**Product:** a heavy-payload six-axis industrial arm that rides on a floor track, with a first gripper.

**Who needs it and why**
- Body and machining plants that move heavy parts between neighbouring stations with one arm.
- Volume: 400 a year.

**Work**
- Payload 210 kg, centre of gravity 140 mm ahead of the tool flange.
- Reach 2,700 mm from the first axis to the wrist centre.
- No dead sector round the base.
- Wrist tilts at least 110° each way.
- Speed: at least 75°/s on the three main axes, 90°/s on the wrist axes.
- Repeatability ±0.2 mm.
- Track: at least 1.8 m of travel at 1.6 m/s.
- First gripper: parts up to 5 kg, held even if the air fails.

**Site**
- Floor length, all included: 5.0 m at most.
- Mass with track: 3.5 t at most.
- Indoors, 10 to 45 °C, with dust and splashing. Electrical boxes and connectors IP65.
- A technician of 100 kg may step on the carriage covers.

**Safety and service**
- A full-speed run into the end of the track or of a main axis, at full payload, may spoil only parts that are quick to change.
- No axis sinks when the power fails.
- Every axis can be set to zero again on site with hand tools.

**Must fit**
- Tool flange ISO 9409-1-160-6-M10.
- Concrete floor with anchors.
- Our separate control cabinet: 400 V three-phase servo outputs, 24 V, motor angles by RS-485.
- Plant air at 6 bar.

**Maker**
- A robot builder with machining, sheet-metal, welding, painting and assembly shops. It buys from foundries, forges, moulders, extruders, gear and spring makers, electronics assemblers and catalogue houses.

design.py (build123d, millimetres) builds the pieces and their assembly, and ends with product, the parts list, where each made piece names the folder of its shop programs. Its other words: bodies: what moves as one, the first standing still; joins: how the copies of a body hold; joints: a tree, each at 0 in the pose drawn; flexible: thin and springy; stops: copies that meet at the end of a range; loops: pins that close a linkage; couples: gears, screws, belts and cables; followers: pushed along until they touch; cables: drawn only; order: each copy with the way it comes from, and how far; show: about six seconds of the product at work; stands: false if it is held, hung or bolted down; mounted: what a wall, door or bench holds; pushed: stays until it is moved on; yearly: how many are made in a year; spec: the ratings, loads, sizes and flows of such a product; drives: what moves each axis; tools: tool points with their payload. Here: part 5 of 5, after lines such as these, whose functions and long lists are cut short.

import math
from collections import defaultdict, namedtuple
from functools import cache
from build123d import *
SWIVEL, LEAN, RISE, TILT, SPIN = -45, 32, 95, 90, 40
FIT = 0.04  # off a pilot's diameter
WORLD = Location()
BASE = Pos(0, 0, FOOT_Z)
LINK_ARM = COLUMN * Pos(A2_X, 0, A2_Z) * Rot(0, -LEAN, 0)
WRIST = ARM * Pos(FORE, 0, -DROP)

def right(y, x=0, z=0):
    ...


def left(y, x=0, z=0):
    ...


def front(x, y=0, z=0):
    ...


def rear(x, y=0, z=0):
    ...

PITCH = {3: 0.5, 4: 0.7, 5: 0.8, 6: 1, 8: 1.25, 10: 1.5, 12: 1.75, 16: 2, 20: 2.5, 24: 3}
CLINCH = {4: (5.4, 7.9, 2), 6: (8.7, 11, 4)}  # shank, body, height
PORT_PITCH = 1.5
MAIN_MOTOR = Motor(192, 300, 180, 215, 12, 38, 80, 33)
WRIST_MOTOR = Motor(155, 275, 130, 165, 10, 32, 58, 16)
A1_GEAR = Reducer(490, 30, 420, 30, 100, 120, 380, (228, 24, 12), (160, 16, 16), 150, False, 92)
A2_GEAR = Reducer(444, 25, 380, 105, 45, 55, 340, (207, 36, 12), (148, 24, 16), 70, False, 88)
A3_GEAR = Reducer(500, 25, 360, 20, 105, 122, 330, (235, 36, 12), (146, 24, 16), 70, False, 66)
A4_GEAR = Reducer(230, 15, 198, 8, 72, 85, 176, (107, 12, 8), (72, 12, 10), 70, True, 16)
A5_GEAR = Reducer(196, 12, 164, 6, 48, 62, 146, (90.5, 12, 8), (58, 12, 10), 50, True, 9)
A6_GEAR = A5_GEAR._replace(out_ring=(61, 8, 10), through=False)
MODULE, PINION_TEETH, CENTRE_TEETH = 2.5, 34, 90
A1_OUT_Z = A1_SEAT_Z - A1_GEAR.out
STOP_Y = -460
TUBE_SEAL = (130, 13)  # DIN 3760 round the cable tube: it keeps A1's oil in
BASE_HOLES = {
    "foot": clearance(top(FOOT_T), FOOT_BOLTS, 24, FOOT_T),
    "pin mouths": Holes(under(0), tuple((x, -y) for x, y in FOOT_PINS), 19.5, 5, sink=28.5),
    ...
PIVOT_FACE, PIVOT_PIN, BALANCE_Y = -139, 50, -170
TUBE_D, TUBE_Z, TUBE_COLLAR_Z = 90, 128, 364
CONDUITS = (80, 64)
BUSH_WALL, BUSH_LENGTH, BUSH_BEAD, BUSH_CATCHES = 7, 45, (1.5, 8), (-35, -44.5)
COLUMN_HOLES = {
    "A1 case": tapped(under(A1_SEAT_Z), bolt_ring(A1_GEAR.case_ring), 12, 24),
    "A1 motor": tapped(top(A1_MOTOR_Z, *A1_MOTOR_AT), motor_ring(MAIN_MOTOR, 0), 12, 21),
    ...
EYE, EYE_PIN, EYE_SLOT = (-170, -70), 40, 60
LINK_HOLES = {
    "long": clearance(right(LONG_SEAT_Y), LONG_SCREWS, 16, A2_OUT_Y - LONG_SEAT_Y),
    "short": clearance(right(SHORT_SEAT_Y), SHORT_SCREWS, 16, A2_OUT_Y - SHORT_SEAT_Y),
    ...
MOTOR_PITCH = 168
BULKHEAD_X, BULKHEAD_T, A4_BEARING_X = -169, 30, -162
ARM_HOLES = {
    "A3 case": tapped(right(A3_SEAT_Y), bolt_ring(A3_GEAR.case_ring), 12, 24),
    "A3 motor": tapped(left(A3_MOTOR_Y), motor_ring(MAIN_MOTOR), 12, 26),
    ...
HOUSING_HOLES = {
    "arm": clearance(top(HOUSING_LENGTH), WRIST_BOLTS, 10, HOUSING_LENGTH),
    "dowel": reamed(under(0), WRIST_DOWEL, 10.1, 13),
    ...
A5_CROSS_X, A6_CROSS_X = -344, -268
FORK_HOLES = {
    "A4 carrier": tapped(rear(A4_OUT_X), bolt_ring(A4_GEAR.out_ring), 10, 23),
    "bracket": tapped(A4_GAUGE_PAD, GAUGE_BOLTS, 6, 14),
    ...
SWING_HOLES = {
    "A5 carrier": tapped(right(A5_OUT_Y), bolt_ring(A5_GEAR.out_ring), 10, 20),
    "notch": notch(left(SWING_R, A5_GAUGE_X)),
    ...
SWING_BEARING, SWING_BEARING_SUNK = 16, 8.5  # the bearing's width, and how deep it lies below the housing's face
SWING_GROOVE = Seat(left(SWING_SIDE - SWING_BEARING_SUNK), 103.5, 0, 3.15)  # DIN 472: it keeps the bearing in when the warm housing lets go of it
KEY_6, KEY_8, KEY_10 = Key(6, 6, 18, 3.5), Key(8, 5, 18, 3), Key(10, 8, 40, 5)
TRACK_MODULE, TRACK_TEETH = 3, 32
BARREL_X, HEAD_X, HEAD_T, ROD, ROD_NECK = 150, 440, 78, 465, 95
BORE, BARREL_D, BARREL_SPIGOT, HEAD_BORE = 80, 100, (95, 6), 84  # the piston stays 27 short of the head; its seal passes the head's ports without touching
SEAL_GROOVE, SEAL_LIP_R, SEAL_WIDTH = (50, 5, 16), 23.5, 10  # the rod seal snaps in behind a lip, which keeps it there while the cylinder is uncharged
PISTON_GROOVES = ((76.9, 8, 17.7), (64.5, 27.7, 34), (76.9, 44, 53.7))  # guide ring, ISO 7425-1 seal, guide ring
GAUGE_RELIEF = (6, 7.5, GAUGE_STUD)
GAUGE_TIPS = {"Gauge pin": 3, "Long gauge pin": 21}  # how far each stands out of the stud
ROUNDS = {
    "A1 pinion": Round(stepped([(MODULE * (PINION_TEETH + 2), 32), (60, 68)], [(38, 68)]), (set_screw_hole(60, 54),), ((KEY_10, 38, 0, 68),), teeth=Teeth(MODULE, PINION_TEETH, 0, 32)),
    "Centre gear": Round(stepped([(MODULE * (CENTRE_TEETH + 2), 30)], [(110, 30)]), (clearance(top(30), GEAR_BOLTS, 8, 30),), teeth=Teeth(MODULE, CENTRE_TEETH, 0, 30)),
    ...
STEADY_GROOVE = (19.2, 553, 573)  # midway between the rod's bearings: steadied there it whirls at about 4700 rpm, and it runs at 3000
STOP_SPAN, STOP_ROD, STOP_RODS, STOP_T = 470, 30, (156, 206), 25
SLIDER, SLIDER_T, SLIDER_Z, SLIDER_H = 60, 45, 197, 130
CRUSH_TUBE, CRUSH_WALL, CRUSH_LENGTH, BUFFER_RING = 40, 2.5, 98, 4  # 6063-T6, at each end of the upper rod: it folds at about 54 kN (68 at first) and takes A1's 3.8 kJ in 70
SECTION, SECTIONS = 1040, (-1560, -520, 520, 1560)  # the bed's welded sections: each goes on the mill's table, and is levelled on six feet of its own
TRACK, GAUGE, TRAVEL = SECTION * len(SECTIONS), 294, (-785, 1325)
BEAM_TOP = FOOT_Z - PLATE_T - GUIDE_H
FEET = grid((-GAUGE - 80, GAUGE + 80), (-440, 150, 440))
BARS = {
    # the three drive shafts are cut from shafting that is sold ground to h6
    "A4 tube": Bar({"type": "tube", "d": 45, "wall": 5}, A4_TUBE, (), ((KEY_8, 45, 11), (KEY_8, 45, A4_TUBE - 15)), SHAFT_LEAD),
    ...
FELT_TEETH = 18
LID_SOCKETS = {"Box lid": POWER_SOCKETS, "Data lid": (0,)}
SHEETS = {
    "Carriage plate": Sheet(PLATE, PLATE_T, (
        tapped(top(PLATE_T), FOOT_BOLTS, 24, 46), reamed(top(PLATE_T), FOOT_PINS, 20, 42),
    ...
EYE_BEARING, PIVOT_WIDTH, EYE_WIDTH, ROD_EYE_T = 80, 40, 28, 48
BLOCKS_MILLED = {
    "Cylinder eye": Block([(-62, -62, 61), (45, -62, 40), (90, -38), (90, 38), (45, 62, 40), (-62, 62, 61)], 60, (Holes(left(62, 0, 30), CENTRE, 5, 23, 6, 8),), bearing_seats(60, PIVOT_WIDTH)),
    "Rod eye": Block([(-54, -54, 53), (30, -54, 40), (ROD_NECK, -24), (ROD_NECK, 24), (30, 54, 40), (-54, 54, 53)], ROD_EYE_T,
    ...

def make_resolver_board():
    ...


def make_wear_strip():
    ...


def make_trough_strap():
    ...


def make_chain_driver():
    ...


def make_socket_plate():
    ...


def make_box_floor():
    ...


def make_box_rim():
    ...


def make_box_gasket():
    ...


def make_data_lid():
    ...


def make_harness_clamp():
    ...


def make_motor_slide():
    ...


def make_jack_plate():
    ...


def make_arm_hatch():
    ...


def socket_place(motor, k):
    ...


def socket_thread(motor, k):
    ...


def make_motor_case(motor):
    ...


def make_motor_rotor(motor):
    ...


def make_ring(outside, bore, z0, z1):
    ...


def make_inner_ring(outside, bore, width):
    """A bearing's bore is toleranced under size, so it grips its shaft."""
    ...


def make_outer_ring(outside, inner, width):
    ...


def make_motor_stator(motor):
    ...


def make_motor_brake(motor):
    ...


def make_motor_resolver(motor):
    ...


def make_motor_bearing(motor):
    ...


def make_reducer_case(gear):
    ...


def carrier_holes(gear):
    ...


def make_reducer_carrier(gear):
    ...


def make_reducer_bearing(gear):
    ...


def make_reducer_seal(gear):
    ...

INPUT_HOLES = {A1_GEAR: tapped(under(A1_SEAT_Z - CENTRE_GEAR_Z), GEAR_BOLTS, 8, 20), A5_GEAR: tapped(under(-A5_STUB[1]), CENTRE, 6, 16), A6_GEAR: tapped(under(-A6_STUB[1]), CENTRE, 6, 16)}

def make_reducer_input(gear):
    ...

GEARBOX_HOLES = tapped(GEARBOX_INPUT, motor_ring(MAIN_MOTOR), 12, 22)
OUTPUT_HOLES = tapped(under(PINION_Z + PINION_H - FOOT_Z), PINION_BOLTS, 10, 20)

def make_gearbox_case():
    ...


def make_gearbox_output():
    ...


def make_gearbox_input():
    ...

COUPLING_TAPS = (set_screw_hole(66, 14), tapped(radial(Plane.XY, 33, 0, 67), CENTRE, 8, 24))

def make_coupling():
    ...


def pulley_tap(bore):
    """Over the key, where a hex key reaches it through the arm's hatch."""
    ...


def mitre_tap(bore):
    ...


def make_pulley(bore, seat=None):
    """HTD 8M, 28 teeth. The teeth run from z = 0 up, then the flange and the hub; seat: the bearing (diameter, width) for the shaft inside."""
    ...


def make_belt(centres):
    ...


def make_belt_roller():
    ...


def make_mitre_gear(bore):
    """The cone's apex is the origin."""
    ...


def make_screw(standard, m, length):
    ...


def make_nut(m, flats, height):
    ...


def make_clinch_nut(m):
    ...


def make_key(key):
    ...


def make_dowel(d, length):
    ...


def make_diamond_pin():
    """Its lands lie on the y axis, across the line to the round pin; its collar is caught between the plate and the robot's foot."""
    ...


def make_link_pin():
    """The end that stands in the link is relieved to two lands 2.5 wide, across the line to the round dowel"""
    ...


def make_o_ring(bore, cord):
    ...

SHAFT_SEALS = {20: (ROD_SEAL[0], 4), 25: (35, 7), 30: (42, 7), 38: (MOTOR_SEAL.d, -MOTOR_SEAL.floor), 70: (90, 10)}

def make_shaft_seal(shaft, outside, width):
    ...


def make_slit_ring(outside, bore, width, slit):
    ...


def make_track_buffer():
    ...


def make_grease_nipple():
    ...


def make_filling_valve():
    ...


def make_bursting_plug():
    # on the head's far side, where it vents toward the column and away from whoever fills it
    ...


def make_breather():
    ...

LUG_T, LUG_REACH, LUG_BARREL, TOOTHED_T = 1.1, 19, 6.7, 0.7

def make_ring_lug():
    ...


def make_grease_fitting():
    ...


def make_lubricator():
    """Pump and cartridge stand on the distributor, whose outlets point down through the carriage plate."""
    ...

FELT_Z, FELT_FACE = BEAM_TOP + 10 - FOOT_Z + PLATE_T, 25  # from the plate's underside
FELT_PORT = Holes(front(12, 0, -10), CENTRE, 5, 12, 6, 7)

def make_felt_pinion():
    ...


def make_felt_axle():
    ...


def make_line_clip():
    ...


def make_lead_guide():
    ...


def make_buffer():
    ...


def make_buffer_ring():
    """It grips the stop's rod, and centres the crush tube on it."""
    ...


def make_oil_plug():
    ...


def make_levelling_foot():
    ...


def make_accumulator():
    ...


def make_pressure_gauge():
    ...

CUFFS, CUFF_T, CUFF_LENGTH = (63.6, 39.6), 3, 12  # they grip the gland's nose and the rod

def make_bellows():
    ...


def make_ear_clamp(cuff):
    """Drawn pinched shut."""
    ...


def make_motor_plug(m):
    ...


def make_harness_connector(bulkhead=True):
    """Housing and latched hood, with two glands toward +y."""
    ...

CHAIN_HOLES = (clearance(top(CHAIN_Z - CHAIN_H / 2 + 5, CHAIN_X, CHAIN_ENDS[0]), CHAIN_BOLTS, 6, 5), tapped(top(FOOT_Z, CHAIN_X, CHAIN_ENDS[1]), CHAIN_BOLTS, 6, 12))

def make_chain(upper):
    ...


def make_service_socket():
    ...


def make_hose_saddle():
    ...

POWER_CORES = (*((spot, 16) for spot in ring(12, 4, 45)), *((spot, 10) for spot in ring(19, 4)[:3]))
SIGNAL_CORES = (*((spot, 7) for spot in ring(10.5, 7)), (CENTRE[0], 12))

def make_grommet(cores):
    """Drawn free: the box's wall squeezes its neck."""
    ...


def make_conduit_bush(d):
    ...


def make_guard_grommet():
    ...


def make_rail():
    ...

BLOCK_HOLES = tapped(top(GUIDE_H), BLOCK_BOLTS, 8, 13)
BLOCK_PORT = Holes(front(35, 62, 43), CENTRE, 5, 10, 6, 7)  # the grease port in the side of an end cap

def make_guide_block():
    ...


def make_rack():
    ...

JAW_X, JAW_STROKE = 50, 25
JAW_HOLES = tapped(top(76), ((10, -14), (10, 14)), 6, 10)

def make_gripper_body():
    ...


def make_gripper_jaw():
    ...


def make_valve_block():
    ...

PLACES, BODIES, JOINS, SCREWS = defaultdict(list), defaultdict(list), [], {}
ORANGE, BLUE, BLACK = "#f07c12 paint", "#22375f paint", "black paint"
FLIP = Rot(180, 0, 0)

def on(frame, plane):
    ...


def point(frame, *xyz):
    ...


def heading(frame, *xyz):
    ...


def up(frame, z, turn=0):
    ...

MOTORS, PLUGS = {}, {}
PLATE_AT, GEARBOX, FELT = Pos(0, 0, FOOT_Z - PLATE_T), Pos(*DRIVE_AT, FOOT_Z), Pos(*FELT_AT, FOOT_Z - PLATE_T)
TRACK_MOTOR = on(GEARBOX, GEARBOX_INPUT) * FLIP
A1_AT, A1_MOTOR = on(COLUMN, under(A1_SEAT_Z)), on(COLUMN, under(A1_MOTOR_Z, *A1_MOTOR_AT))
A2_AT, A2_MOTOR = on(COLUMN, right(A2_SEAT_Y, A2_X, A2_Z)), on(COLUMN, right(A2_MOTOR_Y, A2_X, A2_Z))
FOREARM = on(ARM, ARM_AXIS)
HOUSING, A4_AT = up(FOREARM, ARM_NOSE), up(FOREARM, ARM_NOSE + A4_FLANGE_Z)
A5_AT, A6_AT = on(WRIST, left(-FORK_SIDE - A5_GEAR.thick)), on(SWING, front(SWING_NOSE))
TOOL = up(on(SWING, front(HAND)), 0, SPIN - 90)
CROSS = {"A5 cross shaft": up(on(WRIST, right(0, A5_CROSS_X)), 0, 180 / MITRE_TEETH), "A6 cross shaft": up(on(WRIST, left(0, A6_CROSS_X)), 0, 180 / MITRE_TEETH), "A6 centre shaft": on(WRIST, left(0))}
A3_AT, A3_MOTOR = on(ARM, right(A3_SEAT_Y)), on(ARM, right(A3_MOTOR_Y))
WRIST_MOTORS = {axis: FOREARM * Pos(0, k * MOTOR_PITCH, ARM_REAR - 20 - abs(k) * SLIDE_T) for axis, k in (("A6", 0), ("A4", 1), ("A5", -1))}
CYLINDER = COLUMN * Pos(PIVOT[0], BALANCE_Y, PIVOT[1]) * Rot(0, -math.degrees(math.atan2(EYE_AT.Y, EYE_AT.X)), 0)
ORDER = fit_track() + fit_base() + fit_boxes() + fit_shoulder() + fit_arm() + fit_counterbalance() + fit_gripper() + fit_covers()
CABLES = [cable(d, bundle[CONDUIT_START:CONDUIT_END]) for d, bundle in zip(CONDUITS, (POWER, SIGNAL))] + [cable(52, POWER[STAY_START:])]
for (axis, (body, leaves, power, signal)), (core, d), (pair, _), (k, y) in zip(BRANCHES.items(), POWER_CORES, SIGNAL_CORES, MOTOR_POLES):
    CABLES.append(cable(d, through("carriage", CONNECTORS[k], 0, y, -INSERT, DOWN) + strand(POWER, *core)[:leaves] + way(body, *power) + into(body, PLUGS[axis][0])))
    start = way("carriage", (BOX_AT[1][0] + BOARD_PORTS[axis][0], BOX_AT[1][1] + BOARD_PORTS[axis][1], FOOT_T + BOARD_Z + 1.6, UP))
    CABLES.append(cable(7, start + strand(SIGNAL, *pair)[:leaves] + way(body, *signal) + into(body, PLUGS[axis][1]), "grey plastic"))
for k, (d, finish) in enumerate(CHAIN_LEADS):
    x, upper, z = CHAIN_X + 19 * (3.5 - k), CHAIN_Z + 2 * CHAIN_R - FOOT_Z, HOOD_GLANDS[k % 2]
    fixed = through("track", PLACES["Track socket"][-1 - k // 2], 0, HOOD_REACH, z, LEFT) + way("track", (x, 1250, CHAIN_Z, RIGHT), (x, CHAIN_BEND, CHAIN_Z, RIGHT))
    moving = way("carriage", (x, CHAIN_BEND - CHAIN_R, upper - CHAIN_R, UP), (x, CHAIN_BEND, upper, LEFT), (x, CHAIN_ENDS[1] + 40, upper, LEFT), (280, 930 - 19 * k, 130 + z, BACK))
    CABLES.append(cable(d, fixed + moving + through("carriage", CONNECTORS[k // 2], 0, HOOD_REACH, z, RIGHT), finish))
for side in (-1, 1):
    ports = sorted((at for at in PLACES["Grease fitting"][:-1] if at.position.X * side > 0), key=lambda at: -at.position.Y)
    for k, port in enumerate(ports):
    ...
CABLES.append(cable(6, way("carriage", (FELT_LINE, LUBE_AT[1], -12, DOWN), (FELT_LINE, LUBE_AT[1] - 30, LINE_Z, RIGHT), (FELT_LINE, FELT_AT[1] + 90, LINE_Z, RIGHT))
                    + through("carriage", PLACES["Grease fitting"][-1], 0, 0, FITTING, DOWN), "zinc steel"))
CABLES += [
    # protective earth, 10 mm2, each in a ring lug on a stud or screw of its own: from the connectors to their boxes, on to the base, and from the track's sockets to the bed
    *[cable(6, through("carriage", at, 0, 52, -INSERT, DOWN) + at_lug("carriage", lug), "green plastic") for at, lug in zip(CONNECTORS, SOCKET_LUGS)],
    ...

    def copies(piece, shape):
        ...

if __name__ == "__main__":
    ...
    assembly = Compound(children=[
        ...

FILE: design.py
        *copies("Wear strip", make_wear_strip()),  # Wear strip
        *copies("Trough strap", make_trough_strap()),  # Trough strap
        *copies("Chain driver", make_chain_driver()),  # Chain driver
        *copies("Socket plate", make_socket_plate()),  # Socket plate
        *copies("Box floor", make_box_floor()),  # Box floor
        *copies("Box rim", make_box_rim()),  # Box rim
        *copies("Box gasket", make_box_gasket()),  # Box gasket
        *copies("Data lid", make_data_lid()),  # Data lid
        *copies("Harness clamp", make_harness_clamp()),  # Harness clamp
        *copies("Motor slide", make_motor_slide()),  # Motor slide
        *copies("Jack plate", make_jack_plate()),  # Jack plate
        *copies("Arm hatch", make_arm_hatch()),  # Arm hatch
        *copies("Resolver board", make_resolver_board()),  # Resolver board
        *copies("Main motor case", make_motor_case(MAIN_MOTOR)),  # Main motor case
        *copies("Main motor stator", make_motor_stator(MAIN_MOTOR)),  # Main motor stator
        *copies("Main motor rotor", make_motor_rotor(MAIN_MOTOR)),  # Main motor rotor
        *copies("Main motor brake", make_motor_brake(MAIN_MOTOR)),  # Main motor brake
        *copies("Main motor resolver", make_motor_resolver(MAIN_MOTOR)),  # Main motor resolver
        *copies("Main motor bearing", make_motor_bearing(MAIN_MOTOR)),  # Main motor bearing
        *copies("Wrist motor case", make_motor_case(WRIST_MOTOR)),  # Wrist motor case
        *copies("Wrist motor stator", make_motor_stator(WRIST_MOTOR)),  # Wrist motor stator
        *copies("Wrist motor rotor", make_motor_rotor(WRIST_MOTOR)),  # Wrist motor rotor
        *copies("Wrist motor brake", make_motor_brake(WRIST_MOTOR)),  # Wrist motor brake
        *copies("Wrist motor resolver", make_motor_resolver(WRIST_MOTOR)),  # Wrist motor resolver
        *copies("Wrist motor bearing", make_motor_bearing(WRIST_MOTOR)),  # Wrist motor bearing
        *copies("A1 case", make_reducer_case(A1_GEAR)),  # A1 case
        *copies("A1 carrier", make_reducer_carrier(A1_GEAR)),  # A1 carrier
        *copies("A1 main bearing", make_reducer_bearing(A1_GEAR)),  # A1 main bearing
        *copies("A1 seal", make_reducer_seal(A1_GEAR)),  # A1 seal
        *copies("A1 input", make_reducer_input(A1_GEAR)),  # A1 input
        *copies("A2 case", make_reducer_case(A2_GEAR)),  # A2 case
        *copies("A2 carrier", make_reducer_carrier(A2_GEAR)),  # A2 carrier
        *copies("A2 main bearing", make_reducer_bearing(A2_GEAR)),  # A2 main bearing
        *copies("A2 seal", make_reducer_seal(A2_GEAR)),  # A2 seal
        *copies("A2 input", make_reducer_input(A2_GEAR)),  # A2 input
        *copies("A3 case", make_reducer_case(A3_GEAR)),  # A3 case
        *copies("A3 carrier", make_reducer_carrier(A3_GEAR)),  # A3 carrier
        *copies("A3 main bearing", make_reducer_bearing(A3_GEAR)),  # A3 main bearing
        *copies("A3 seal", make_reducer_seal(A3_GEAR)),  # A3 seal
        *copies("A3 input", make_reducer_input(A3_GEAR)),  # A3 input
        *copies("A4 case", make_reducer_case(A4_GEAR)),  # A4 case
        *copies("A4 carrier", make_reducer_carrier(A4_GEAR)),  # A4 carrier
        *copies("A4 main bearing", make_reducer_bearing(A4_GEAR)),  # A4 main bearing
        *copies("A4 seal", make_reducer_seal(A4_GEAR)),  # A4 seal
        *copies("A4 input", make_reducer_input(A4_GEAR)),  # A4 input
        *copies("A5 case", make_reducer_case(A5_GEAR)),  # A5 case
        *copies("A5 carrier", make_reducer_carrier(A5_GEAR)),  # A5 carrier
        *copies("A5 main bearing", make_reducer_bearing(A5_GEAR)),  # A5 main bearing
        *copies("A5 seal", make_reducer_seal(A5_GEAR)),  # A5 seal
        *copies("A5 input", make_reducer_input(A5_GEAR)),  # A5 input
        *copies("A6 case", make_reducer_case(A6_GEAR)),  # A6 case
        *copies("A6 carrier", make_reducer_carrier(A6_GEAR)),  # A6 carrier
        *copies("A6 main bearing", make_reducer_bearing(A6_GEAR)),  # A6 main bearing
        *copies("A6 seal", make_reducer_seal(A6_GEAR)),  # A6 seal
        *copies("A6 input", make_reducer_input(A6_GEAR)),  # A6 input
        *copies("Gearbox case", make_gearbox_case()),  # Gearbox case
        *copies("Gearbox output", make_gearbox_output()),  # Gearbox output
        *copies("Gearbox input", make_gearbox_input()),  # Gearbox input
        *copies("Rail", make_rail()),  # Rail
        *copies("Guide block", make_guide_block()),  # Guide block
        *copies("Rack", make_rack()),  # Rack
        *copies("Levelling foot", make_levelling_foot()),  # Levelling foot
        *copies("Clinch nut M4", make_clinch_nut(4)),  # Clinch nut M4
        *copies("Clinch nut M6", make_clinch_nut(6)),  # Clinch nut M6
        *copies("Washer M6", make_ring(12, 6.4, 0, 1.6)),  # Washer M6
        *copies("Washer M8", make_ring(16, 8.4, 0, 1.6)),  # Washer M8
        *copies("Washer M10", make_ring(20, 10.5, 0, 2)),  # Washer M10
        *copies("Lock nut", make_nut(24, 36, 12)),  # Lock nut
        *copies("Nut M6", make_nut(6, 10, 5.2)),  # Nut M6
        *copies("Lock nut M6", make_nut(6, 10, 7)),  # Lock nut M6
        *copies("Toothed washer", make_ring(11, 6.4, 0, TOOTHED_T)),  # Toothed washer
        *copies("Ring lug", make_ring_lug()),  # Ring lug
        *copies("Nut M8", make_nut(8, 13, 6.8)),  # Nut M8
        *copies("Nut M16", make_nut(16, 24, 14.8)),  # Nut M16
        *copies("Coupling", make_coupling()),  # Coupling
        *copies("Pulley", make_pulley(20)),  # Pulley
        *copies("A4 tube pulley", make_pulley(45, (47, 9))),  # A4 tube pulley
        *copies("A5 tube pulley", make_pulley(30, (32, 7))),  # A5 tube pulley
        *copies("Belt roller", make_belt_roller()),  # Belt roller
        *copies("Motor belt", make_belt(MOTOR_PITCH)),  # Motor belt
        *copies("A5 belt", make_belt(-A5_CROSS_X)),  # A5 belt
        *copies("A6 belt", make_belt(-A6_CROSS_X)),  # A6 belt
        *copies("Mitre gear", make_mitre_gear(20)),  # Mitre gear
        *copies("Hollow mitre gear", make_mitre_gear(30)),  # Hollow mitre gear
        *copies("Bearing 6004 inner", make_inner_ring(27, 20, 12)),  # Bearing 6004 inner
        *copies("Bearing 6004 outer", make_outer_ring(42, 27, 12)),  # Bearing 6004 outer
        *copies("Bearing 6804 inner", make_inner_ring(23.8, 20, 7)),  # Bearing 6804 inner
        *copies("Bearing 6804 outer", make_outer_ring(32, 23.8, 7)),  # Bearing 6804 outer
        *copies("Bearing 6906 inner", make_inner_ring(36, 30, 9)),  # Bearing 6906 inner
        *copies("Bearing 6906 outer", make_outer_ring(47, 36, 9)),  # Bearing 6906 outer
        *copies("Bearing 6009 inner", make_inner_ring(55, 45, 16)),  # Bearing 6009 inner
        *copies("Bearing 6009 outer", make_outer_ring(75, 55, 16)),  # Bearing 6009 outer
        *copies("Bearing 61914 inner", make_inner_ring(80, 70, SWING_BEARING)),  # Bearing 61914 inner
        *copies("Bearing 61914 outer", make_outer_ring(100, 80, SWING_BEARING)),  # Bearing 61914 outer
        *copies("Bearing 5010 inner", make_inner_ring(60, PIVOT_PIN, PIVOT_WIDTH)),  # Bearing 5010 inner
        *copies("Bearing 5010 outer", make_outer_ring(EYE_BEARING, 60, PIVOT_WIDTH)),  # Bearing 5010 outer
        *copies("Bearing 2208 inner", make_inner_ring(50, EYE_PIN, EYE_WIDTH)),  # Bearing 2208 inner
        *copies("Bearing 2208 outer", make_outer_ring(EYE_BEARING, 50, EYE_WIDTH)),  # Bearing 2208 outer
        *copies("Key 6x18", make_key(KEY_6)),  # Key 6x18
        *copies("Key 8x18", make_key(KEY_8)),  # Key 8x18
        *copies("Key 10x40", make_key(KEY_10)),  # Key 10x40
        *copies("Shim", make_ring(26, 20.1, 0, 1)),  # Shim
        *copies("End washer", make_ring(26, 6.4, 0, 2.5)),  # End washer
        *copies("Dowel 20x60", make_dowel(20, 60)),  # Dowel 20x60
        *copies("Tube seal", make_shaft_seal(TUBE_D, *TUBE_SEAL)),  # Tube seal
        *copies("Shaft seal 20", make_shaft_seal(20, *SHAFT_SEALS[20])),  # Shaft seal 20
        *copies("Shaft seal 25", make_shaft_seal(25, *SHAFT_SEALS[25])),  # Shaft seal 25
        *copies("Shaft seal 30", make_shaft_seal(30, *SHAFT_SEALS[30])),  # Shaft seal 30
        *copies("Shaft seal 38", make_shaft_seal(38, *SHAFT_SEALS[38])),  # Shaft seal 38
        *copies("Shaft seal 70", make_shaft_seal(70, *SHAFT_SEALS[70])),  # Shaft seal 70
        *copies("Diamond pin", make_diamond_pin()),  # Diamond pin
        *copies("Diamond pin 12", make_link_pin()),  # Diamond pin 12
        *copies("Dowel 10x24", make_dowel(10, 24)),  # Dowel 10x24
        *copies("Dowel 12x30", make_dowel(12, 30)),  # Dowel 12x30
        *copies("Rod stud", make_screw("ROD", 20, 60)),  # Rod stud
        *copies("O ring", make_o_ring(75, 5)),  # O ring
        *copies("O ring 65x3", make_o_ring(65, 3)),  # O ring 65x3
        *copies("O ring 110x3", make_o_ring(110, 3)),  # O ring 110x3
        *copies("O ring 160x2", make_o_ring(160, 2)),  # O ring 160x2
        *copies("O ring 260x4", make_o_ring(260, 4)),  # O ring 260x4
        *copies("Piston seal", make_ring(BORE + 1.2, PISTON_GROOVES[1][0] - 1, 0, 6)),  # Piston seal
        *copies("Guide ring", make_slit_ring(BORE - FIT, PISTON_GROOVES[0][0], 9.5, 2)),  # Guide ring
        *copies("Steady ring", make_slit_ring(21.8, STEADY_GROOVE[0], 19.8, 1)),  # Steady ring
        *copies("Circlip", make_slit_ring(83.5, 72, 2.5, 14)),  # Circlip
        *copies("Circlip 47", make_slit_ring(49.5, 41, 1.75, 10)),  # Circlip 47
        *copies("Circlip 75", make_slit_ring(78, 66, 2.5, 14)),  # Circlip 75
        *copies("Circlip 100", make_slit_ring(SWING_GROOVE.d, 92, 3, 18)),  # Circlip 100
        *copies("Shaft circlip 30", make_slit_ring(35.6, 28.6, 1.5, 4)),  # Shaft circlip 30
        *copies("Shaft circlip 45", make_slit_ring(52, 42.5, 1.75, 5)),  # Shaft circlip 45
        *copies("Gauge clip", make_slit_ring(6, 2.3, 0.6, 1.9)),  # Gauge clip
        *copies("Standoff", make_ring(4.2, 3, 0, 16)),  # Standoff
        *copies("Rod seal", make_ring(SEAL_GROOVE[0], 38.6, 0, SEAL_WIDTH)),  # Rod seal
        *copies("Wiper", make_ring(50.1, 39.2, 0, 7)),  # Wiper
        *copies("Bellows", make_bellows()),  # Bellows
        *copies("Ear clamp 69", make_ear_clamp(CUFFS[0])),  # Ear clamp 69
        *copies("Ear clamp 45", make_ear_clamp(CUFFS[1])),  # Ear clamp 45
        *copies("Breather", make_breather()),  # Breather
        *copies("Accumulator", make_accumulator()),  # Accumulator
        *copies("Pressure gauge", make_pressure_gauge()),  # Pressure gauge
        *copies("Oil plug", make_oil_plug()),  # Oil plug
        *copies("Buffer ring", make_buffer_ring()),  # Buffer ring
        *copies("Buffer 56", make_buffer()),  # Buffer 56
        *copies("Track buffer", make_track_buffer()),  # Track buffer
        *copies("Grease nipple", make_grease_nipple()),  # Grease nipple
        *copies("Lubricator", make_lubricator()),  # Lubricator
        *copies("Grease fitting", make_grease_fitting()),  # Grease fitting
        *copies("Felt pinion", make_felt_pinion()),  # Felt pinion
        *copies("Felt axle", make_felt_axle()),  # Felt axle
        *copies("Line clip", make_line_clip()),  # Line clip
        *copies("Filling valve", make_filling_valve()),  # Filling valve
        *copies("Bursting plug", make_bursting_plug()),  # Bursting plug
        *copies("Lead guide", make_lead_guide()),  # Lead guide
        *copies("Chain lower run", make_chain(False)),  # Chain lower run
        *copies("Chain upper run", make_chain(True)),  # Chain upper run
        *copies("Motor plug", make_motor_plug(23)),  # Motor plug
        *copies("Power plug", make_motor_plug(40)),  # Power plug
        *copies("Power connector", make_harness_connector()),  # Power connector
        *copies("Track socket", make_harness_connector(False)),  # Track socket
        *copies("Harness connector", make_harness_connector()),  # Harness connector
        *copies("Service socket", make_service_socket()),  # Service socket
        *copies("Hose saddle", make_hose_saddle()),  # Hose saddle
        *copies("Grommet", make_grommet(POWER_CORES)),  # Grommet
        *copies("Data grommet", make_grommet(SIGNAL_CORES)),  # Data grommet
        *copies("Guard grommet", make_guard_grommet()),  # Guard grommet
        *copies("Conduit bush 80", make_conduit_bush(CONDUITS[0])),  # Conduit bush 80
        *copies("Conduit bush 64", make_conduit_bush(CONDUITS[1])),  # Conduit bush 64
        *copies("Gripper body", make_gripper_body()),  # Gripper body
        *copies("Gripper jaw", make_gripper_jaw()),  # Gripper jaw
        *copies("Valve block", make_valve_block()),  # Valve block
        *copies("Bolt M16x40", make_screw("ISO4017", 16, 40)),  # Bolt M16x40
        *copies("Screw M8x30", make_screw("ISO4762", 8, 30)),  # Screw M8x30
        *copies("Button screw M6x10", make_screw("ISO7380", 6, 10)),  # Button screw M6x10
        *copies("Button screw M6x12", make_screw("ISO7380", 6, 12)),  # Button screw M6x12
        *copies("Button screw M6x20", make_screw("ISO7380", 6, 20)),  # Button screw M6x20
        *copies("Button screw M4x8", make_screw("ISO7380", 4, 8)),  # Button screw M4x8
        *copies("Screw M6x16", make_screw("ISO4762", 6, 16)),  # Screw M6x16
        *copies("Screw M10x30", make_screw("ISO4762", 10, 30)),  # Screw M10x30
        *copies("Sunk screw M8x50", make_screw("ISO10642", 8, 50)),  # Sunk screw M8x50
        *copies("Screw M8x20", make_screw("ISO4762", 8, 20)),  # Screw M8x20
        *copies("Screw M10x50", make_screw("ISO4762", 10, 50)),  # Screw M10x50
        *copies("Screw M12x35", make_screw("ISO4762", 12, 35)),  # Screw M12x35
        *copies("Screw M8x35", make_screw("ISO4762", 8, 35)),  # Screw M8x35
        *copies("Set screw M8x40", make_screw("ISO4026", 8, 40)),  # Set screw M8x40
        *copies("Screw M8x45", make_screw("ISO4762", 8, 45)),  # Screw M8x45
        *copies("Screw M12x50", make_screw("ISO4762", 12, 50)),  # Screw M12x50
        *copies("Screw M16x45", make_screw("ISO4762", 16, 45)),  # Screw M16x45
        *copies("Set screw M6x6", make_screw("ISO4026", 6, 6)),  # Set screw M6x6
        *copies("Screw M16x60", make_screw("ISO4762", 16, 60)),  # Screw M16x60
        *copies("Screw M8x120", make_screw("ISO4762", 8, 120)),  # Screw M8x120
        *copies("Bolt M24x65", make_screw("ISO4017", 24, 65)),  # Bolt M24x65
        *copies("Set screw M8x8", make_screw("ISO4026", 8, 8)),  # Set screw M8x8
        *copies("Screw M12x30", make_screw("ISO4762", 12, 30)),  # Screw M12x30
        *copies("Screw M8x16", make_screw("ISO4762", 8, 16)),  # Screw M8x16
        *copies("Button screw M4x12", make_screw("ISO7380", 4, 12)),  # Button screw M4x12
        *copies("Screw M3x8", make_screw("ISO4762", 3, 8)),  # Screw M3x8
        *copies("Painted screw M12x45", make_screw("ISO4762", 12, 45)),  # Painted screw M12x45
        *copies("Sunk screw M6x35", make_screw("ISO10642", 6, 35)),  # Sunk screw M6x35
        *copies("Painted screw M16x160", make_screw("ISO4762", 16, 160)),  # Painted screw M16x160
        *copies("Painted screw M16x60", make_screw("ISO4762", 16, 60)),  # Painted screw M16x60
        *copies("Set screw M6x8", make_screw("ISO4026", 6, 8)),  # Set screw M6x8
        *copies("Screw M10x100", make_screw("ISO4762", 10, 100)),  # Screw M10x100
        *copies("Screw M10x70", make_screw("ISO4762", 10, 70)),  # Screw M10x70
        *copies("Button screw M6x16", make_screw("ISO7380", 6, 16)),  # Button screw M6x16
        *copies("Screw M6x20", make_screw("ISO4762", 6, 20)),  # Screw M6x20
        *copies("Screw M8x50", make_screw("ISO4762", 8, 50)),  # Screw M8x50
        *copies("Screw M6x25", make_screw("ISO4762", 6, 25)),  # Screw M6x25
        *copies("Set screw M6x12", make_screw("ISO4026", 6, 12)),  # Set screw M6x12
        *copies("Sunk screw M8x35", make_screw("ISO10642", 8, 35)),  # Sunk screw M8x35
        *copies("Screw M6x35", make_screw("ISO4762", 6, 35)),  # Screw M6x35
        *copies("Set screw M8x16", make_screw("ISO4026", 8, 16)),  # Set screw M8x16
        *copies("Screw M10x25", make_screw("ISO4762", 10, 25)),  # Screw M10x25
        *copies("Set screw M10x30", make_screw("ISO4026", 10, 30)),  # Set screw M10x30
        *copies("Screw M8x25", make_screw("ISO4762", 8, 25)),  # Screw M8x25
        *copies("Sunk screw M8x40", make_screw("ISO10642", 8, 40)),  # Sunk screw M8x40
        *copies("Button screw M10x25", make_screw("ISO7380", 10, 25)),  # Button screw M10x25
        *copies("Screw M12x45", make_screw("ISO4762", 12, 45)),  # Screw M12x45
        *copies("Painted button screw M4x12", make_screw("ISO7380", 4, 12)),  # Painted button screw M4x12
        *copies("Bolt M10x160", make_screw("ISO4017", 10, 160)),  # Bolt M10x160
        *copies("Painted screw M6x25", make_screw("ISO4762", 6, 25)),  # Painted screw M6x25
    ])


# ---------------------------------------------------------------- product
def threads(*groups):
    return [{"male": False, "d": h.tap, "pitch": h.fine or PITCH[h.tap], "from": point(h.at.location, *spot, 0), "to": point(h.at.location, *spot, -h.thread)} for h in groups if h.tap for spot in h.spots]


def stud(d, z0, z1, at=WORLD, pitch=None, male=True):
    return [{"male": male, "d": d, "pitch": pitch or PITCH[d], "from": point(at, 0, 0, z0), "to": point(at, 0, 0, z1)}]

TAPS = {**{name: spec.holes for name, spec in (ROUNDS | BARS | SHEETS | BLOCKS_MILLED).items()},
        **{name: holes.values() for name, holes in (("Base", BASE_HOLES), ("Column", COLUMN_HOLES), ("Link arm", LINK_HOLES), ("Arm", ARM_HOLES), ("Wrist housing", HOUSING_HOLES),
                                                    ("Wrist fork", FORK_HOLES), ("Swing housing", SWING_HOLES))}}


def made(material, finish, *names):
    return {name: {"folder": name.lower().replace(" ", "_"), "material": material, "finish": finish,
                   "threads": stud(8, 0, GAUGE_RELIEF[1]) if name == "Gauge cartridge" else threads(*TAPS.get(name, ()))} for name in names}


def bought(what, grams, finish="steel", material="steel", threads=()):
    return {"bought": what, "grams": round(grams) or grams, "finish": finish, "material": material, "threads": list(threads)}


PLUG_PITCH = {23: 1, 40: 1.5}


def motor_parts(size, motor, what):
    sockets = [t for k in (0, 1) for t in stud(socket_thread(motor, k), 0, -10, socket_place(motor, k).location, PLUG_PITCH[socket_thread(motor, k)])]
    shares = {"case": (0.22, BLACK, "aluminium", sockets), "stator": (0.4, "copper"), "rotor": (0.24,), "brake": (0.1, "blackened steel"), "resolver": (0.015, "brass"), "bearing": (0.0125,)}
    return {f"{size} motor {part}": bought(what, 1000 * motor.kg * share, *more) for part, (share, *more) in shares.items()}


def reducer_parts(axis, gear, rating):
    what = f"cycloidal reducer {RATIOS[axis]}:1, {rating} N m, with main bearings, " + ("lip seal, for an oil bath" if axis in ("A1", "A2") else "greased and sealed")
    shares = {"case": (0.21, ORANGE, "steel"), "carrier": (0.7, "steel", "steel", threads(carrier_holes(gear))), "main bearing": (0.025, "chrome"), "seal": (0.002, "black rubber", "rubber FKM"),
              "input": (0.038, "blackened steel", "steel", threads(INPUT_HOLES[gear]) if gear in INPUT_HOLES else ())}
    return {f"{axis} {part}": bought(what, 1000 * gear.kg * share, *more) for part, (share, *more) in shares.items()}


def hinge(name, parent, body, at, limits=None):
    return {"name": name, "type": "hinge", "on": parent, "moves": body, "at": point(at, 0, 0, 0), "axis": heading(at, 0, 0, 1), **({"range": list(limits)} if limits else {})}


def slide(name, parent, body, at, limits):
    return hinge(name, parent, body, at, limits) | {"type": "slide"}


def drive(axis, rated, peak, speed, **more):
    return {"joint": axis, "by": MOTORS[axis], "rated": rated, "peak": peak, "speed": speed, "brake": True, **more}


def couple(follows, driver, between, ratio=None, **more):
    return {"follows": follows, "drive": driver, "between": between, **({"ratio": ratio} if ratio else {}), **more}


RATIOS = {"track": 7, "A1": 79, "A2": 235, "A3": 213, "A4": 179, "A5": 161, "A6": 97}
A2_POSE, A3_POSE = -90 - LEAN, 90 + LEAN - RISE
STOP_TRAVEL = (STOP_SPAN - SLIDER) / 2 - CRUSH_LENGTH - 2 * BUFFER_RING
GUIDE = "roller guide size 35, 4160 long, with four long blocks, each 73 kN dynamic and 142 kN static"  # each bears 9 kN with the arm across the track, 20 in an emergency stop
CHAIN = "energy chain 170 x 50, bend radius 120, with its end links"
OILER = "felt lubricating pinion, module 3, 18 teeth, on a hollow axle with stud M10"
GRIPPER = "parallel gripper with double-acting air cylinder and closing springs that keep 900 N without air, 6 bar, 25 mm a jaw, 2500 N"

product = {
    "name": "Heavy six-axis industrial robot, 210 kg at 2700 mm, on a floor track",
    "yearly": 400,  # of this arm on a track
    "pieces": {
        **made("ductile iron", ORANGE, "Base", "Column", "Link arm"),
        **made("aluminium A356", ORANGE, "Arm", "Wrist housing", "Wrist fork", "Wrist cover", "Swing housing"),  # the foundry heat-treats them to T6 before they are machined
        **made("aluminium 6061-T6", ORANGE, "Motor plate", "Arm hatch"),
        **made("aluminium 5052-H32", ORANGE, "Wrist band"),
        **made("aluminium 6061-T6", BLACK, "Tool plate", "Finger"),
        **made("aluminium 1050-H14", "aluminium", "Crush block"),
        **made("aluminium 6063-T6", "aluminium", "Crush tube"),
        **made("aluminium 6063-T6", BLACK, "Crush cup"),
        **made("case-hardening steel 16MnCr5", "steel", "A1 pinion", "Centre gear", "Track pinion"),
        **made("alloy steel 42CrMo4", "steel", "A3 drive shaft", "A4 pulley shaft", "A5 pulley shaft", "Cross shaft"),
        **made("alloy steel 42CrMo4", "blackened steel", "Tool flange", "Pivot pin", "Eye pin"),
        **made("alloy steel 42CrMo4", ORANGE, "Seat washer"),
        **made("hardened shaft steel", "steel", "A4 tube", "A5 tube", "A6 rod"),
        **made("steel C45", "steel", "A5 spacer", "A6 spacer", "Bearing ring", "Cartridge", "Cable tube"),
        **made("steel C45", "blackened steel", "Centring disc", "Pivot spacer", "Eye spacer"),
        **made("ductile iron", "steel", "Piston"),
        **made("ductile iron", BLACK, "Gland"),
        **made("steel C45", "chrome", "Piston rod"),
        **made("alloy steel 42CrMo4", "chrome", "Stop rod"),
        **made("steel C45", "zinc steel", "Stop slider", "Gauge cartridge", "Gauge post", "Jack block"),
        **made("stainless steel 303", "stainless steel", *GAUGE_TIPS),
        **made("stainless steel 304", "stainless steel", "Gauge spring"),
        **made("structural steel S355", BLACK, "Barrel", "Barrel foot", "Cylinder eye", "Cylinder head", "Rod eye"),
        **made("structural steel S355", BLUE, "End plate"),
        **made("structural steel S355", ORANGE, "Stop shield", "Stop foot", "Stop ear"),
        **made("mild steel S235", BLUE, "Beam", "Rail pad", "Bulkhead", "Tie", "Foot block", "Carriage plate", "Tread", "Trough", "Trough strap", "Chain guide", "Chain driver", "Bearer",
               "Stub bearer", "Deck", "Skirt", "Deck ear", "Front angle", "Side angle", "Hood rib", "Hood post", "Hood top", "Hood front", "Hood side"),
        **made("mild steel S235", BLACK, "Guard", "Box", "Box floor", "Box rim", *LID_SOCKETS),
        **made("mild steel S235", "zinc steel", "Cable stay", "Belt flange", "Socket plate", "Gauge bracket", "Motor slide", "Jack plate", "Zero plate"),
        **made("acetal (POM)", "black plastic", "Shoulder strip", "Conduit clamp", "Harness clamp", "Tube liner", "Wear strip"),
        **made("rubber EPDM", "black rubber", "Box gasket"),
        **made("FR4", "green plastic", "Resolver board"),
        **motor_parts("Main", MAIN_MOTOR, "AC servo motor 400 V 5.4 kW, 36 N m at standstill (108 peak), up to 4500 rpm, with 24 V brake, resolver and winding sensor"),
        **motor_parts("Wrist", WRIST_MOTOR, "AC servo motor 400 V 2.7 kW, 12 N m at standstill (36 peak), up to 4500 rpm, with 24 V brake, resolver and winding sensor"),
        **reducer_parts("A1", A1_GEAR, 4900), **reducer_parts("A2", A2_GEAR, 7000), **reducer_parts("A3", A3_GEAR, 4900),
        **reducer_parts("A4", A4_GEAR, 1600), **reducer_parts("A5", A5_GEAR, 1200), **reducer_parts("A6", A6_GEAR, 1200),
        **{f"Gearbox {part}": bought("bevel planetary gearbox 7:1, 700 N m, with output flange", *rest)
           for part, *rest in (("case", 14800, BLACK, "aluminium", threads(GEARBOX_HOLES)), ("output", 3900, "steel", "steel", threads(OUTPUT_HOLES)), ("input", 2100))},
        "Rail": bought(GUIDE, 25200),
        "Guide block": bought(GUIDE, 2000, threads=threads(BLOCK_HOLES, BLOCK_PORT)),
        "Rack": bought("hardened rack, module 3, 35 x 35", 35500),
        "Levelling foot": bought("hollow levelling screw M24x1.5 on a pad 100, with a bonded floor anchor M16 through it", 1150, "zinc steel", threads=stud(24, 15, 135, pitch=1.5)),
        "Track buffer": bought("hydraulic shock absorber 64 with square flange, stroke 100, 3400 J", 4500, "blackened steel"),
        "Chain lower run": bought(CHAIN, 2300, "black plastic", "PA6-GF30"),
        "Chain upper run": bought(CHAIN, 3100, "black plastic", "PA6-GF30", threads(CHAIN_HOLES[1])),
        **{f"Clinch nut M{m}": {"bought": f"CLINCH M{m}"} for m in CLINCH},
        **{f"Washer M{m}": {"bought": f"ISO7089 M{m}"} for m in (6, 8, 10)},  # M10: hardened, 300 HV
        "Lock nut": bought("thin nut ISO 8675 M24x1.5", 60, "zinc steel", threads=stud(24, 0, 12, pitch=1.5, male=False)),
        **{f"Nut M{m}": {"bought": f"ISO4032 M{m}"} for m in (6, 8, 16)},
        "Lock nut M6": {"bought": "ISO7040 M6"},
        "Toothed washer": bought("toothed lock washer DIN 6798 A 6.4", 0.35, "zinc steel", "spring steel"),  # drawn pressed flat
        "Ring lug": bought("crimped ring lug M6 for 10 mm2", 3, "nickel", "copper"),
        "Coupling": bought("metal bellows coupling 60 N m, bores 32 and 20 with keyways, for 0.25 offset and 1.5 degrees", 480, "aluminium", "aluminium", threads(*COUPLING_TAPS)),
        "Pulley": bought("toothed pulley HTD 28-8M-20, bore 20 with keyway", 560),
        "A4 tube pulley": bought("toothed pulley HTD 28-8M-20, bores 45 and 47 with keyway", 400, threads=threads(pulley_tap(45))),
        "A5 tube pulley": bought("toothed pulley HTD 28-8M-20, bores 30 and 32 with keyway", 520, threads=threads(pulley_tap(30))),
        "Belt roller": bought("eccentric tension roller 52 x 20 on a sealed ball bearing", 240),
        "Motor belt": bought("toothed belt HTD 560-8M-20", 65, "black rubber", "rubber CR"),
        "A5 belt": bought("toothed belt HTD 912-8M-20", 105, "black rubber", "rubber CR"),
        "A6 belt": bought("toothed belt HTD 760-8M-20", 90, "black rubber", "rubber CR"),
        "Mitre gear": bought("hardened mitre gear, module 2.5, 26 teeth, bore 20 with keyway", 290, threads=threads(mitre_tap(20))),
        "Hollow mitre gear": bought("hardened mitre gear, module 2.5, 26 teeth, bores 30 and 32 with keyway", 340, threads=threads(mitre_tap(30))),
        **{f"Bearing {size} {side}": {"bought": f"BEARING {size}"} for size in ("6004", "6804") for side in ("inner", "outer")},  # the sealed kind, 2RS, with clearance C3
        **{f"Bearing {size} {side}": bought(f"ball bearing {size}-2RS C3", grams / 2) for size, grams in (("6906", 50), ("6009", 245), ("61914", 340)) for side in ("inner", "outer")},
        **{f"Bearing 5010 {side}": bought("sealed full-complement roller bearing SL04 5010, 50x80x40, 151 kN static", grams) for side, grams in (("inner", 240), ("outer", 520))},
        **{f"Bearing 2208 {side}": bought("sealed spherical roller bearing BS2-2208, 40x80x28, 90 kN static", grams) for side, grams in (("inner", 140), ("outer", 440))},
        "Circlip": bought("circlip DIN 472 80x2.5", 22, "blackened steel", "spring steel") | {"flexible": True},
        **{f"Circlip {d}": bought(f"circlip DIN 472 {d}x{t}", grams, "blackened steel", "spring steel") | {"flexible": True} for d, t, grams in ((47, 1.75, 6), (75, 2.5, 19), (100, 3, 42))},
        **{f"Shaft circlip {d}": bought(f"circlip DIN 471 {d}x{t}", grams, "blackened steel", "spring steel") | {"flexible": True} for d, t, grams in ((30, 1.5, 3), (45, 1.75, 8))},
        "Gauge clip": {"bought": "DIN6799 2.3", "flexible": True},
        "Grease nipple": bought("grease nipple DIN 71412 M6", 3, "zinc steel", threads=stud(6, 0, -5.5)),
        "Lubricator": bought("battery lubricator 250 cm3, 70 bar, for fluid grease, on a progressive distributor with nine outlets", 2300, "grey plastic", "aluminium"),
        "Grease fitting": bought("straight compression fitting M6 for tube 6", 9, "zinc steel", threads=stud(6, 0, -6)),
        "Felt pinion": bought(OILER, 20, "grey plastic", "felt"),
        "Felt axle": bought(OILER, 120, "zinc steel", threads=stud(10, 0, 15) + threads(FELT_PORT)),
        "Line clip": bought("clip for four tubes 6", 11, "black plastic", "PA6"),
        **{f"Key {k.width}x{k.length}": bought(f"parallel key DIN 6885 {k.width}x{k.height}x{k.length}", k.width * k.height * k.length / 135) for k in (KEY_6, KEY_8, KEY_10)},
        "Shim": bought("shim ring DIN 988 20x26x1", 2),
        "End washer": bought("shaft end washer 6.4x26x2.5", 10),
        "Dowel 20x60": {"bought": "ISO2338 20x60"},
        "Diamond pin": bought("diamond locating pin 20 m6 x 60 with collar", 127),
        "Diamond pin 12": bought("diamond locating pin 12 m6 x 30, hardened", 21),
        **{f"Shaft seal {d}": bought(f"shaft seal {d}x{outside}x{width}", d * width / 20, "black rubber", "rubber FKM") for d, (outside, width) in SHAFT_SEALS.items()},
        "Tube seal": bought("shaft seal DIN 3760 90x130x13", 110, "black rubber", "rubber NBR"),
        "Dowel 10x24": {"bought": "ISO2338 10x24"},
        "Dowel 12x30": {"bought": "ISO2338 12x30"},
        "Rod stud": {"bought": "ROD M20x60"},  # class 8.8
        "O ring": {"bought": "ORING 75x5"},  # 90 Shore A, squeezed 20%
        **{f"O ring {size}": {"bought": f"ORING {size}"} for size in ("65x3", "110x3", "160x2", "260x4")},
        "Piston seal": bought("piston seal ISO 7425-1 80x64.5x6.3: slide ring on its energiser, 400 bar", 14, "black rubber", "rubber NBR"),
        "Guide ring": bought("slit guide ring 80x76.9x9.5, filled PTFE", 11, "brown plastic", "PTFE") | {"flexible": True},
        "Steady ring": bought("slit guide ring 21.8x19.2x20, filled PTFE", 5, "brown plastic", "PTFE") | {"flexible": True},
        "Standoff": {"bought": "STANDOFF M3x16"},
        "Rod seal": bought("rod seal 40x50x10", 8, "black rubber", "rubber NBR"),
        "Filling valve": bought("filling and test coupling M16x1.5 with check valve and cap, 630 bar", 70, "zinc steel", threads=stud(16, 0, -10, pitch=PORT_PITCH)),
        "Bursting plug": bought("screw plug M16x1.5 with a bursting disc for 190 bar, stud end with sealing ring", 55, "zinc steel", threads=stud(16, 0, -10, pitch=PORT_PITCH)),
        "Bellows": bought("rod bellows 92 with cuffs 40 and 64 and a breather sieve, 60 to 280 long", 190, "black rubber", "rubber NBR"),
        **{f"Ear clamp {d}": bought(f"stepless ear clamp {d} x 7", d / 7, "stainless steel", "stainless steel 304") for d in (45, 69)},
        "Wiper": bought("rod wiper 40x50x7 with a press-in case, ISO 6195 B", 12, "black rubber", "rubber NBR"),
        "Breather": bought("breather M16x1.5 with sintered bronze filter, 40 micron", 30, "brass", "brass C360", stud(16, 0, -10, pitch=PORT_PITCH)),
        "Accumulator": bought("nitrogen accumulator 5 l, 210 bar, stud end with sealing ring", 11000, BLACK, threads=stud(20, 0, -20, pitch=PORT_PITCH)),
        "Pressure gauge": bought("pressure gauge 60 mm, 250 bar, stud end with sealing ring", 200, "white paint", threads=stud(12, 0, -14, pitch=PORT_PITCH)),
        "Oil plug": bought("taper plug DIN 906 M16x1.5", 12, "zinc steel", threads=stud(16, 0, -10, pitch=PORT_PITCH)),
        "Buffer 56": bought("polyurethane buffer 56 x 8, 95 Shore A, on a steel plug for tube 50 x 2", 76, "black rubber", "TPU"),
        "Buffer ring": bought("polyurethane flanged bush 30x35x44, 95 Shore A", 5, "black rubber", "TPU"),
        "Motor plug": bought("keyed round plug M23, 630 V 30 A", 110, "nickel", "zinc", stud(23, 0, -9, pitch=PLUG_PITCH[23], male=False)),
        "Power plug": bought("keyed round plug M40, 630 V 75 A", 330, "nickel", "zinc", stud(40, 0, -9, pitch=PLUG_PITCH[40], male=False)),
        "Power connector": bought("keyed heavy-duty connector 24 B with hood and gasket, IP65, 690 V, 6 x 100 A, 6 x 16 A and earth", 750, "grey paint", "aluminium"),
        "Harness connector": bought("keyed heavy-duty connector 24 B with hood and gasket, IP65, frame for six modules: 690 V 40 A, signals or air", 700, "grey paint", "aluminium"),
        "Track socket": bought("keyed heavy-duty connector 24 B in a closed surface housing, IP65, insert as at the boxes", 800, "grey paint", "aluminium"),
        "Service socket": bought("latched service socket with cap", 90, "aluminium", "aluminium"),
        "Hose saddle": bought("saddle clamp for conduit 52", 90, "zinc steel"),
        "Lead guide": bought("hose guide eye 18, plastic-lined, on a stud M8", 35, "black plastic", threads=stud(8, 0, -10)),
        "Grommet": bought("sealing cable entry 52, IP65, for 4 x 16 and 3 x 10", 30, "black rubber", "rubber EPDM"),
        "Data grommet": bought("sealing cable entry 52, IP65, for 7 x 7 and 1 x 12", 40, "black rubber", "rubber EPDM"),
        "Guard grommet": bought("grommet 60 x 66", 14, "black rubber", "rubber EPDM"),
        **{f"Conduit bush {d}": bought(f"slit rubber bush {d}x{d + 2 * BUSH_WALL}x{BUSH_LENGTH}, with a bead, ribbed inside for corrugated conduit", d * 1.25, "black rubber", "rubber EPDM") for d in CONDUITS},
        "Gripper body": bought(GRIPPER, 6500, BLACK, "aluminium"),
        "Gripper jaw": bought(GRIPPER, 500, "blackened steel", threads=threads(JAW_HOLES)),
        "Valve block": bought("valve block, three bistable solenoid valves 24 V 2 W, with pilot-operated check valves", 1500, BLACK, "aluminium"),
        **SCREWS,
    },
    "bodies": BODIES,
    # Thread locker on all screws and studs, and flange sealant under the cases and motors of A1 and A2, are not listed
    "joins": JOINS,
    "joints": [
        slide("track", "track", "carriage", left(0, GAUGE, BEAM_TOP + 20).location, TRAVEL),
        hinge("A1", "carriage", "column", up(BASE, A1_OUT_Z + 60), (-185 - 90 - SWIVEL, 185 - 90 - SWIVEL)),
        hinge("A2", "column", "link arm", A2_AT * FLIP, (-146 - A2_POSE, -A2_POSE)),
        hinge("A3", "link arm", "arm", A3_AT * FLIP, (-119 - A3_POSE, 133 - A3_POSE)),  # the controller's limit: from 145 the wrist can strike the link
        hinge("A4", "arm", "fork", A4_AT, (-350, 350)),
        hinge("A5", "fork", "swing", on(WRIST, left(0)), (-125 - TILT, 125 - TILT)),
        hinge("A6", "swing", "flange", A6_AT, (-350 - SPIN, 350 - SPIN)),
        *[hinge(body, parent, body, at) for body, parent, at in (
            ("felt pinion", "carriage", up(FELT, FELT_Z + FELT_FACE / 2)),
            ("track pinion", "carriage", GEARBOX), ("track rotor", "carriage", TRACK_MOTOR), ("A1 input", "column", A1_AT), ("A1 rotor", "column", A1_MOTOR), ("A2 rotor", "column", A2_MOTOR),
            ("A3 rotor", "arm", A3_MOTOR), ("A4 shaft", "arm", up(FOREARM, A4_BEARING_X)), ("A4 rotor", "arm", WRIST_MOTORS["A4"]), ("A5 input", "fork", A5_AT * FLIP), ("A5 shaft", "fork", up(A4_AT, 80)),
            ("A5 rotor", "arm", WRIST_MOTORS["A5"]), ("A6 input", "swing", A6_AT), ("A6 shaft", "fork", up(A4_AT, 150)),
            *((body, "swing" if "centre" in body else "fork", up(at, 100)) for body, at in CROSS.items()))],
        hinge("cylinder", "column", "cylinder", on(CYLINDER, right(0)), (-4, 21)),
        slide("rod", "cylinder", "rod", on(CYLINDER, front(HEAD_X)), (-58, 113)),
        slide("trailing stop", "carriage", "trailing stop", on(BASE, front(0, STOP_Y, STOP_RODS[1])), (-STOP_TRAVEL, STOP_TRAVEL)),
        slide("jaw", "flange", "jaw", on(TOOL, front(JAW_X, 0, 70)), (0, JAW_STROKE)),
        slide("counter jaw", "flange", "counter jaw", on(TOOL, rear(-JAW_X, 0, 70)), (0, JAW_STROKE)),
    ],
    "loops": [{"between": ["rod", "link arm"], "at": point(LINK_ARM, EYE[0], BALANCE_Y, EYE[1]), "axis": heading(LINK_ARM, 0, 1, 0)}],
    "stops": [{"joint": "trailing stop", "at": way * STOP_TRAVEL, "between": ["Stop slider-1", f"Buffer ring-{k}"]} for way, k in ((-1, 3), (1, 1))],
    "followers": [{"joint": "trailing stop", "between": ["Stop slider-1", "Column-1"], "pushed": True}],
    "couples": [
        couple("track pinion", "track", ["Track pinion-1", "Rack-1"], 360 / (math.pi * TRACK_MODULE * TRACK_TEETH)),
        couple("felt pinion", "track", ["Felt pinion-1", "Rack-1"], 360 / (math.pi * TRACK_MODULE * FELT_TEETH)),
        couple("track rotor", "track pinion", ["Gearbox input-1", "Gearbox output-1"], RATIOS["track"], unit=True),
        *[couple(body, axis, [f"{axis} input-1", f"{axis} carrier-1"], RATIOS[axis], unit=True)
          for axis, body in (("A1", "A1 input"), ("A2", "A2 rotor"), ("A3", "A3 rotor"), ("A4", "A4 shaft"), ("A5", "A5 input"), ("A6", "A6 input"))],
        couple("A1 rotor", "A1 input", ["A1 pinion-1", "Centre gear-1"], -CENTRE_TEETH / PINION_TEETH),
        couple("A4 rotor", "A4 shaft", ["Pulley-5", "A4 tube pulley-1"], belt="Motor belt-1"),
        couple("A5 cross shaft", "A5 input", ["Pulley-2", "Pulley-1"], belt="A5 belt-1"),
        couple("A5 shaft", "A5 cross shaft", ["Hollow mitre gear-1", "Mitre gear-2"], 1),
        couple("A5 rotor", "A5 shaft", ["Pulley-6", "A5 tube pulley-1"], belt="Motor belt-2"),
        couple("A6 centre shaft", "A6 input", ["Mitre gear-4", "Mitre gear-5"], -1),
        couple("A6 cross shaft", "A6 centre shaft", ["Pulley-3", "Pulley-4"], belt="A6 belt-1"),
        couple("A6 shaft", "A6 cross shaft", ["Mitre gear-1", "Mitre gear-3"], 1),
    ],
    "drives": [
        drive("track", 4700, 14000, 1890), drive("A1", 4900, 12200, 86), drive("A2", 6700, 17500, 84), drive("A3", 4900, 12200, 84),
        # the motor of A6 turns with A5 as well as with A4
        drive("A4", 1600, 4000, 100), drive("A5", 1200, 2500, 110, **{"with": "A4"}), drive("A6", 840, 2200, 184, **{"with": "A4"}),
        *[{"joint": jaw, "by": ["Gripper body-1", f"Gripper jaw-{k}"], "rated": 1250, "peak": 1250, "speed": 80} for k, jaw in ((1, "jaw"), (2, "counter jaw"))],
    ],
    "tools": [{"on": "Tool flange-1", "at": point(TOOL, 0, 0, 140), "payload_kg": 210}],
    # Supply, from the cabinet, whose two-channel stop circuit cuts the drives and the brake rail:
    #   drives 3 x 400 V, 25 A a main motor (75 for a second), 8 A a wrist motor (25): amplifier, track socket, chain, motor box, one lead to each of the seven motors;
    #     6 mm2 for 90 degrees C (28 A in the bundle), 100 A poles and an M40 plug for a main motor, 1.5 mm2, 40 A poles and an M23 plug for a wrist motor
    #   brakes 24 V, 1 A each: brake output, two cores of the same leads
    #   signals 24 V, 0.5 A: data cable in the chain, resolver board in the data box, one lead to each motor's resolver and winding sensor
    #   earth: bed, chain, motor box and base, and one core of each power lead to its motor's case; the fuses are in the cabinet, and one is on the board
    #   tool 24 V, 0.3 A, and air at 6 bar: the tool bundle to the valve block, two hoses to the gripper
    # The cabinet, whose cables come into the housings of the track's sockets, is left out.
    "cables": CABLES,
    "order": ORDER,  # the harness is laid in before the clamps, guards and lids are shut
    "show": [
        {"move": {"track": 500, "A1": 45, "A2": 55, "A3": 55, "A5": -15, "A6": -40, "jaw": 25, "counter jaw": 25}, "seconds": 1.6},
        {"move": {"A2": 72, "A3": 58, "A5": -35}, "seconds": 0.6},
        {"move": {"jaw": 0, "counter jaw": 0}, "seconds": 0.4},
        {"move": {"track": -500, "A1": -120, "A2": 35, "A3": 45, "A4": 90, "A5": -60, "A6": 140}, "seconds": 2.4},
        {"move": {"track": 0, "A1": 0, "A2": 0, "A3": 0, "A4": 0, "A5": 0, "A6": 0}, "seconds": 1.8},
    ],
    "stands": False,
    "mounted": [f"Levelling foot-{k + 1}" for k in range(len(FEET) * len(SECTIONS))],
    "spec": {"grams": 1270000 + 1400000, "mates": [["Tool flange-1", "PCD 160"]]},
}
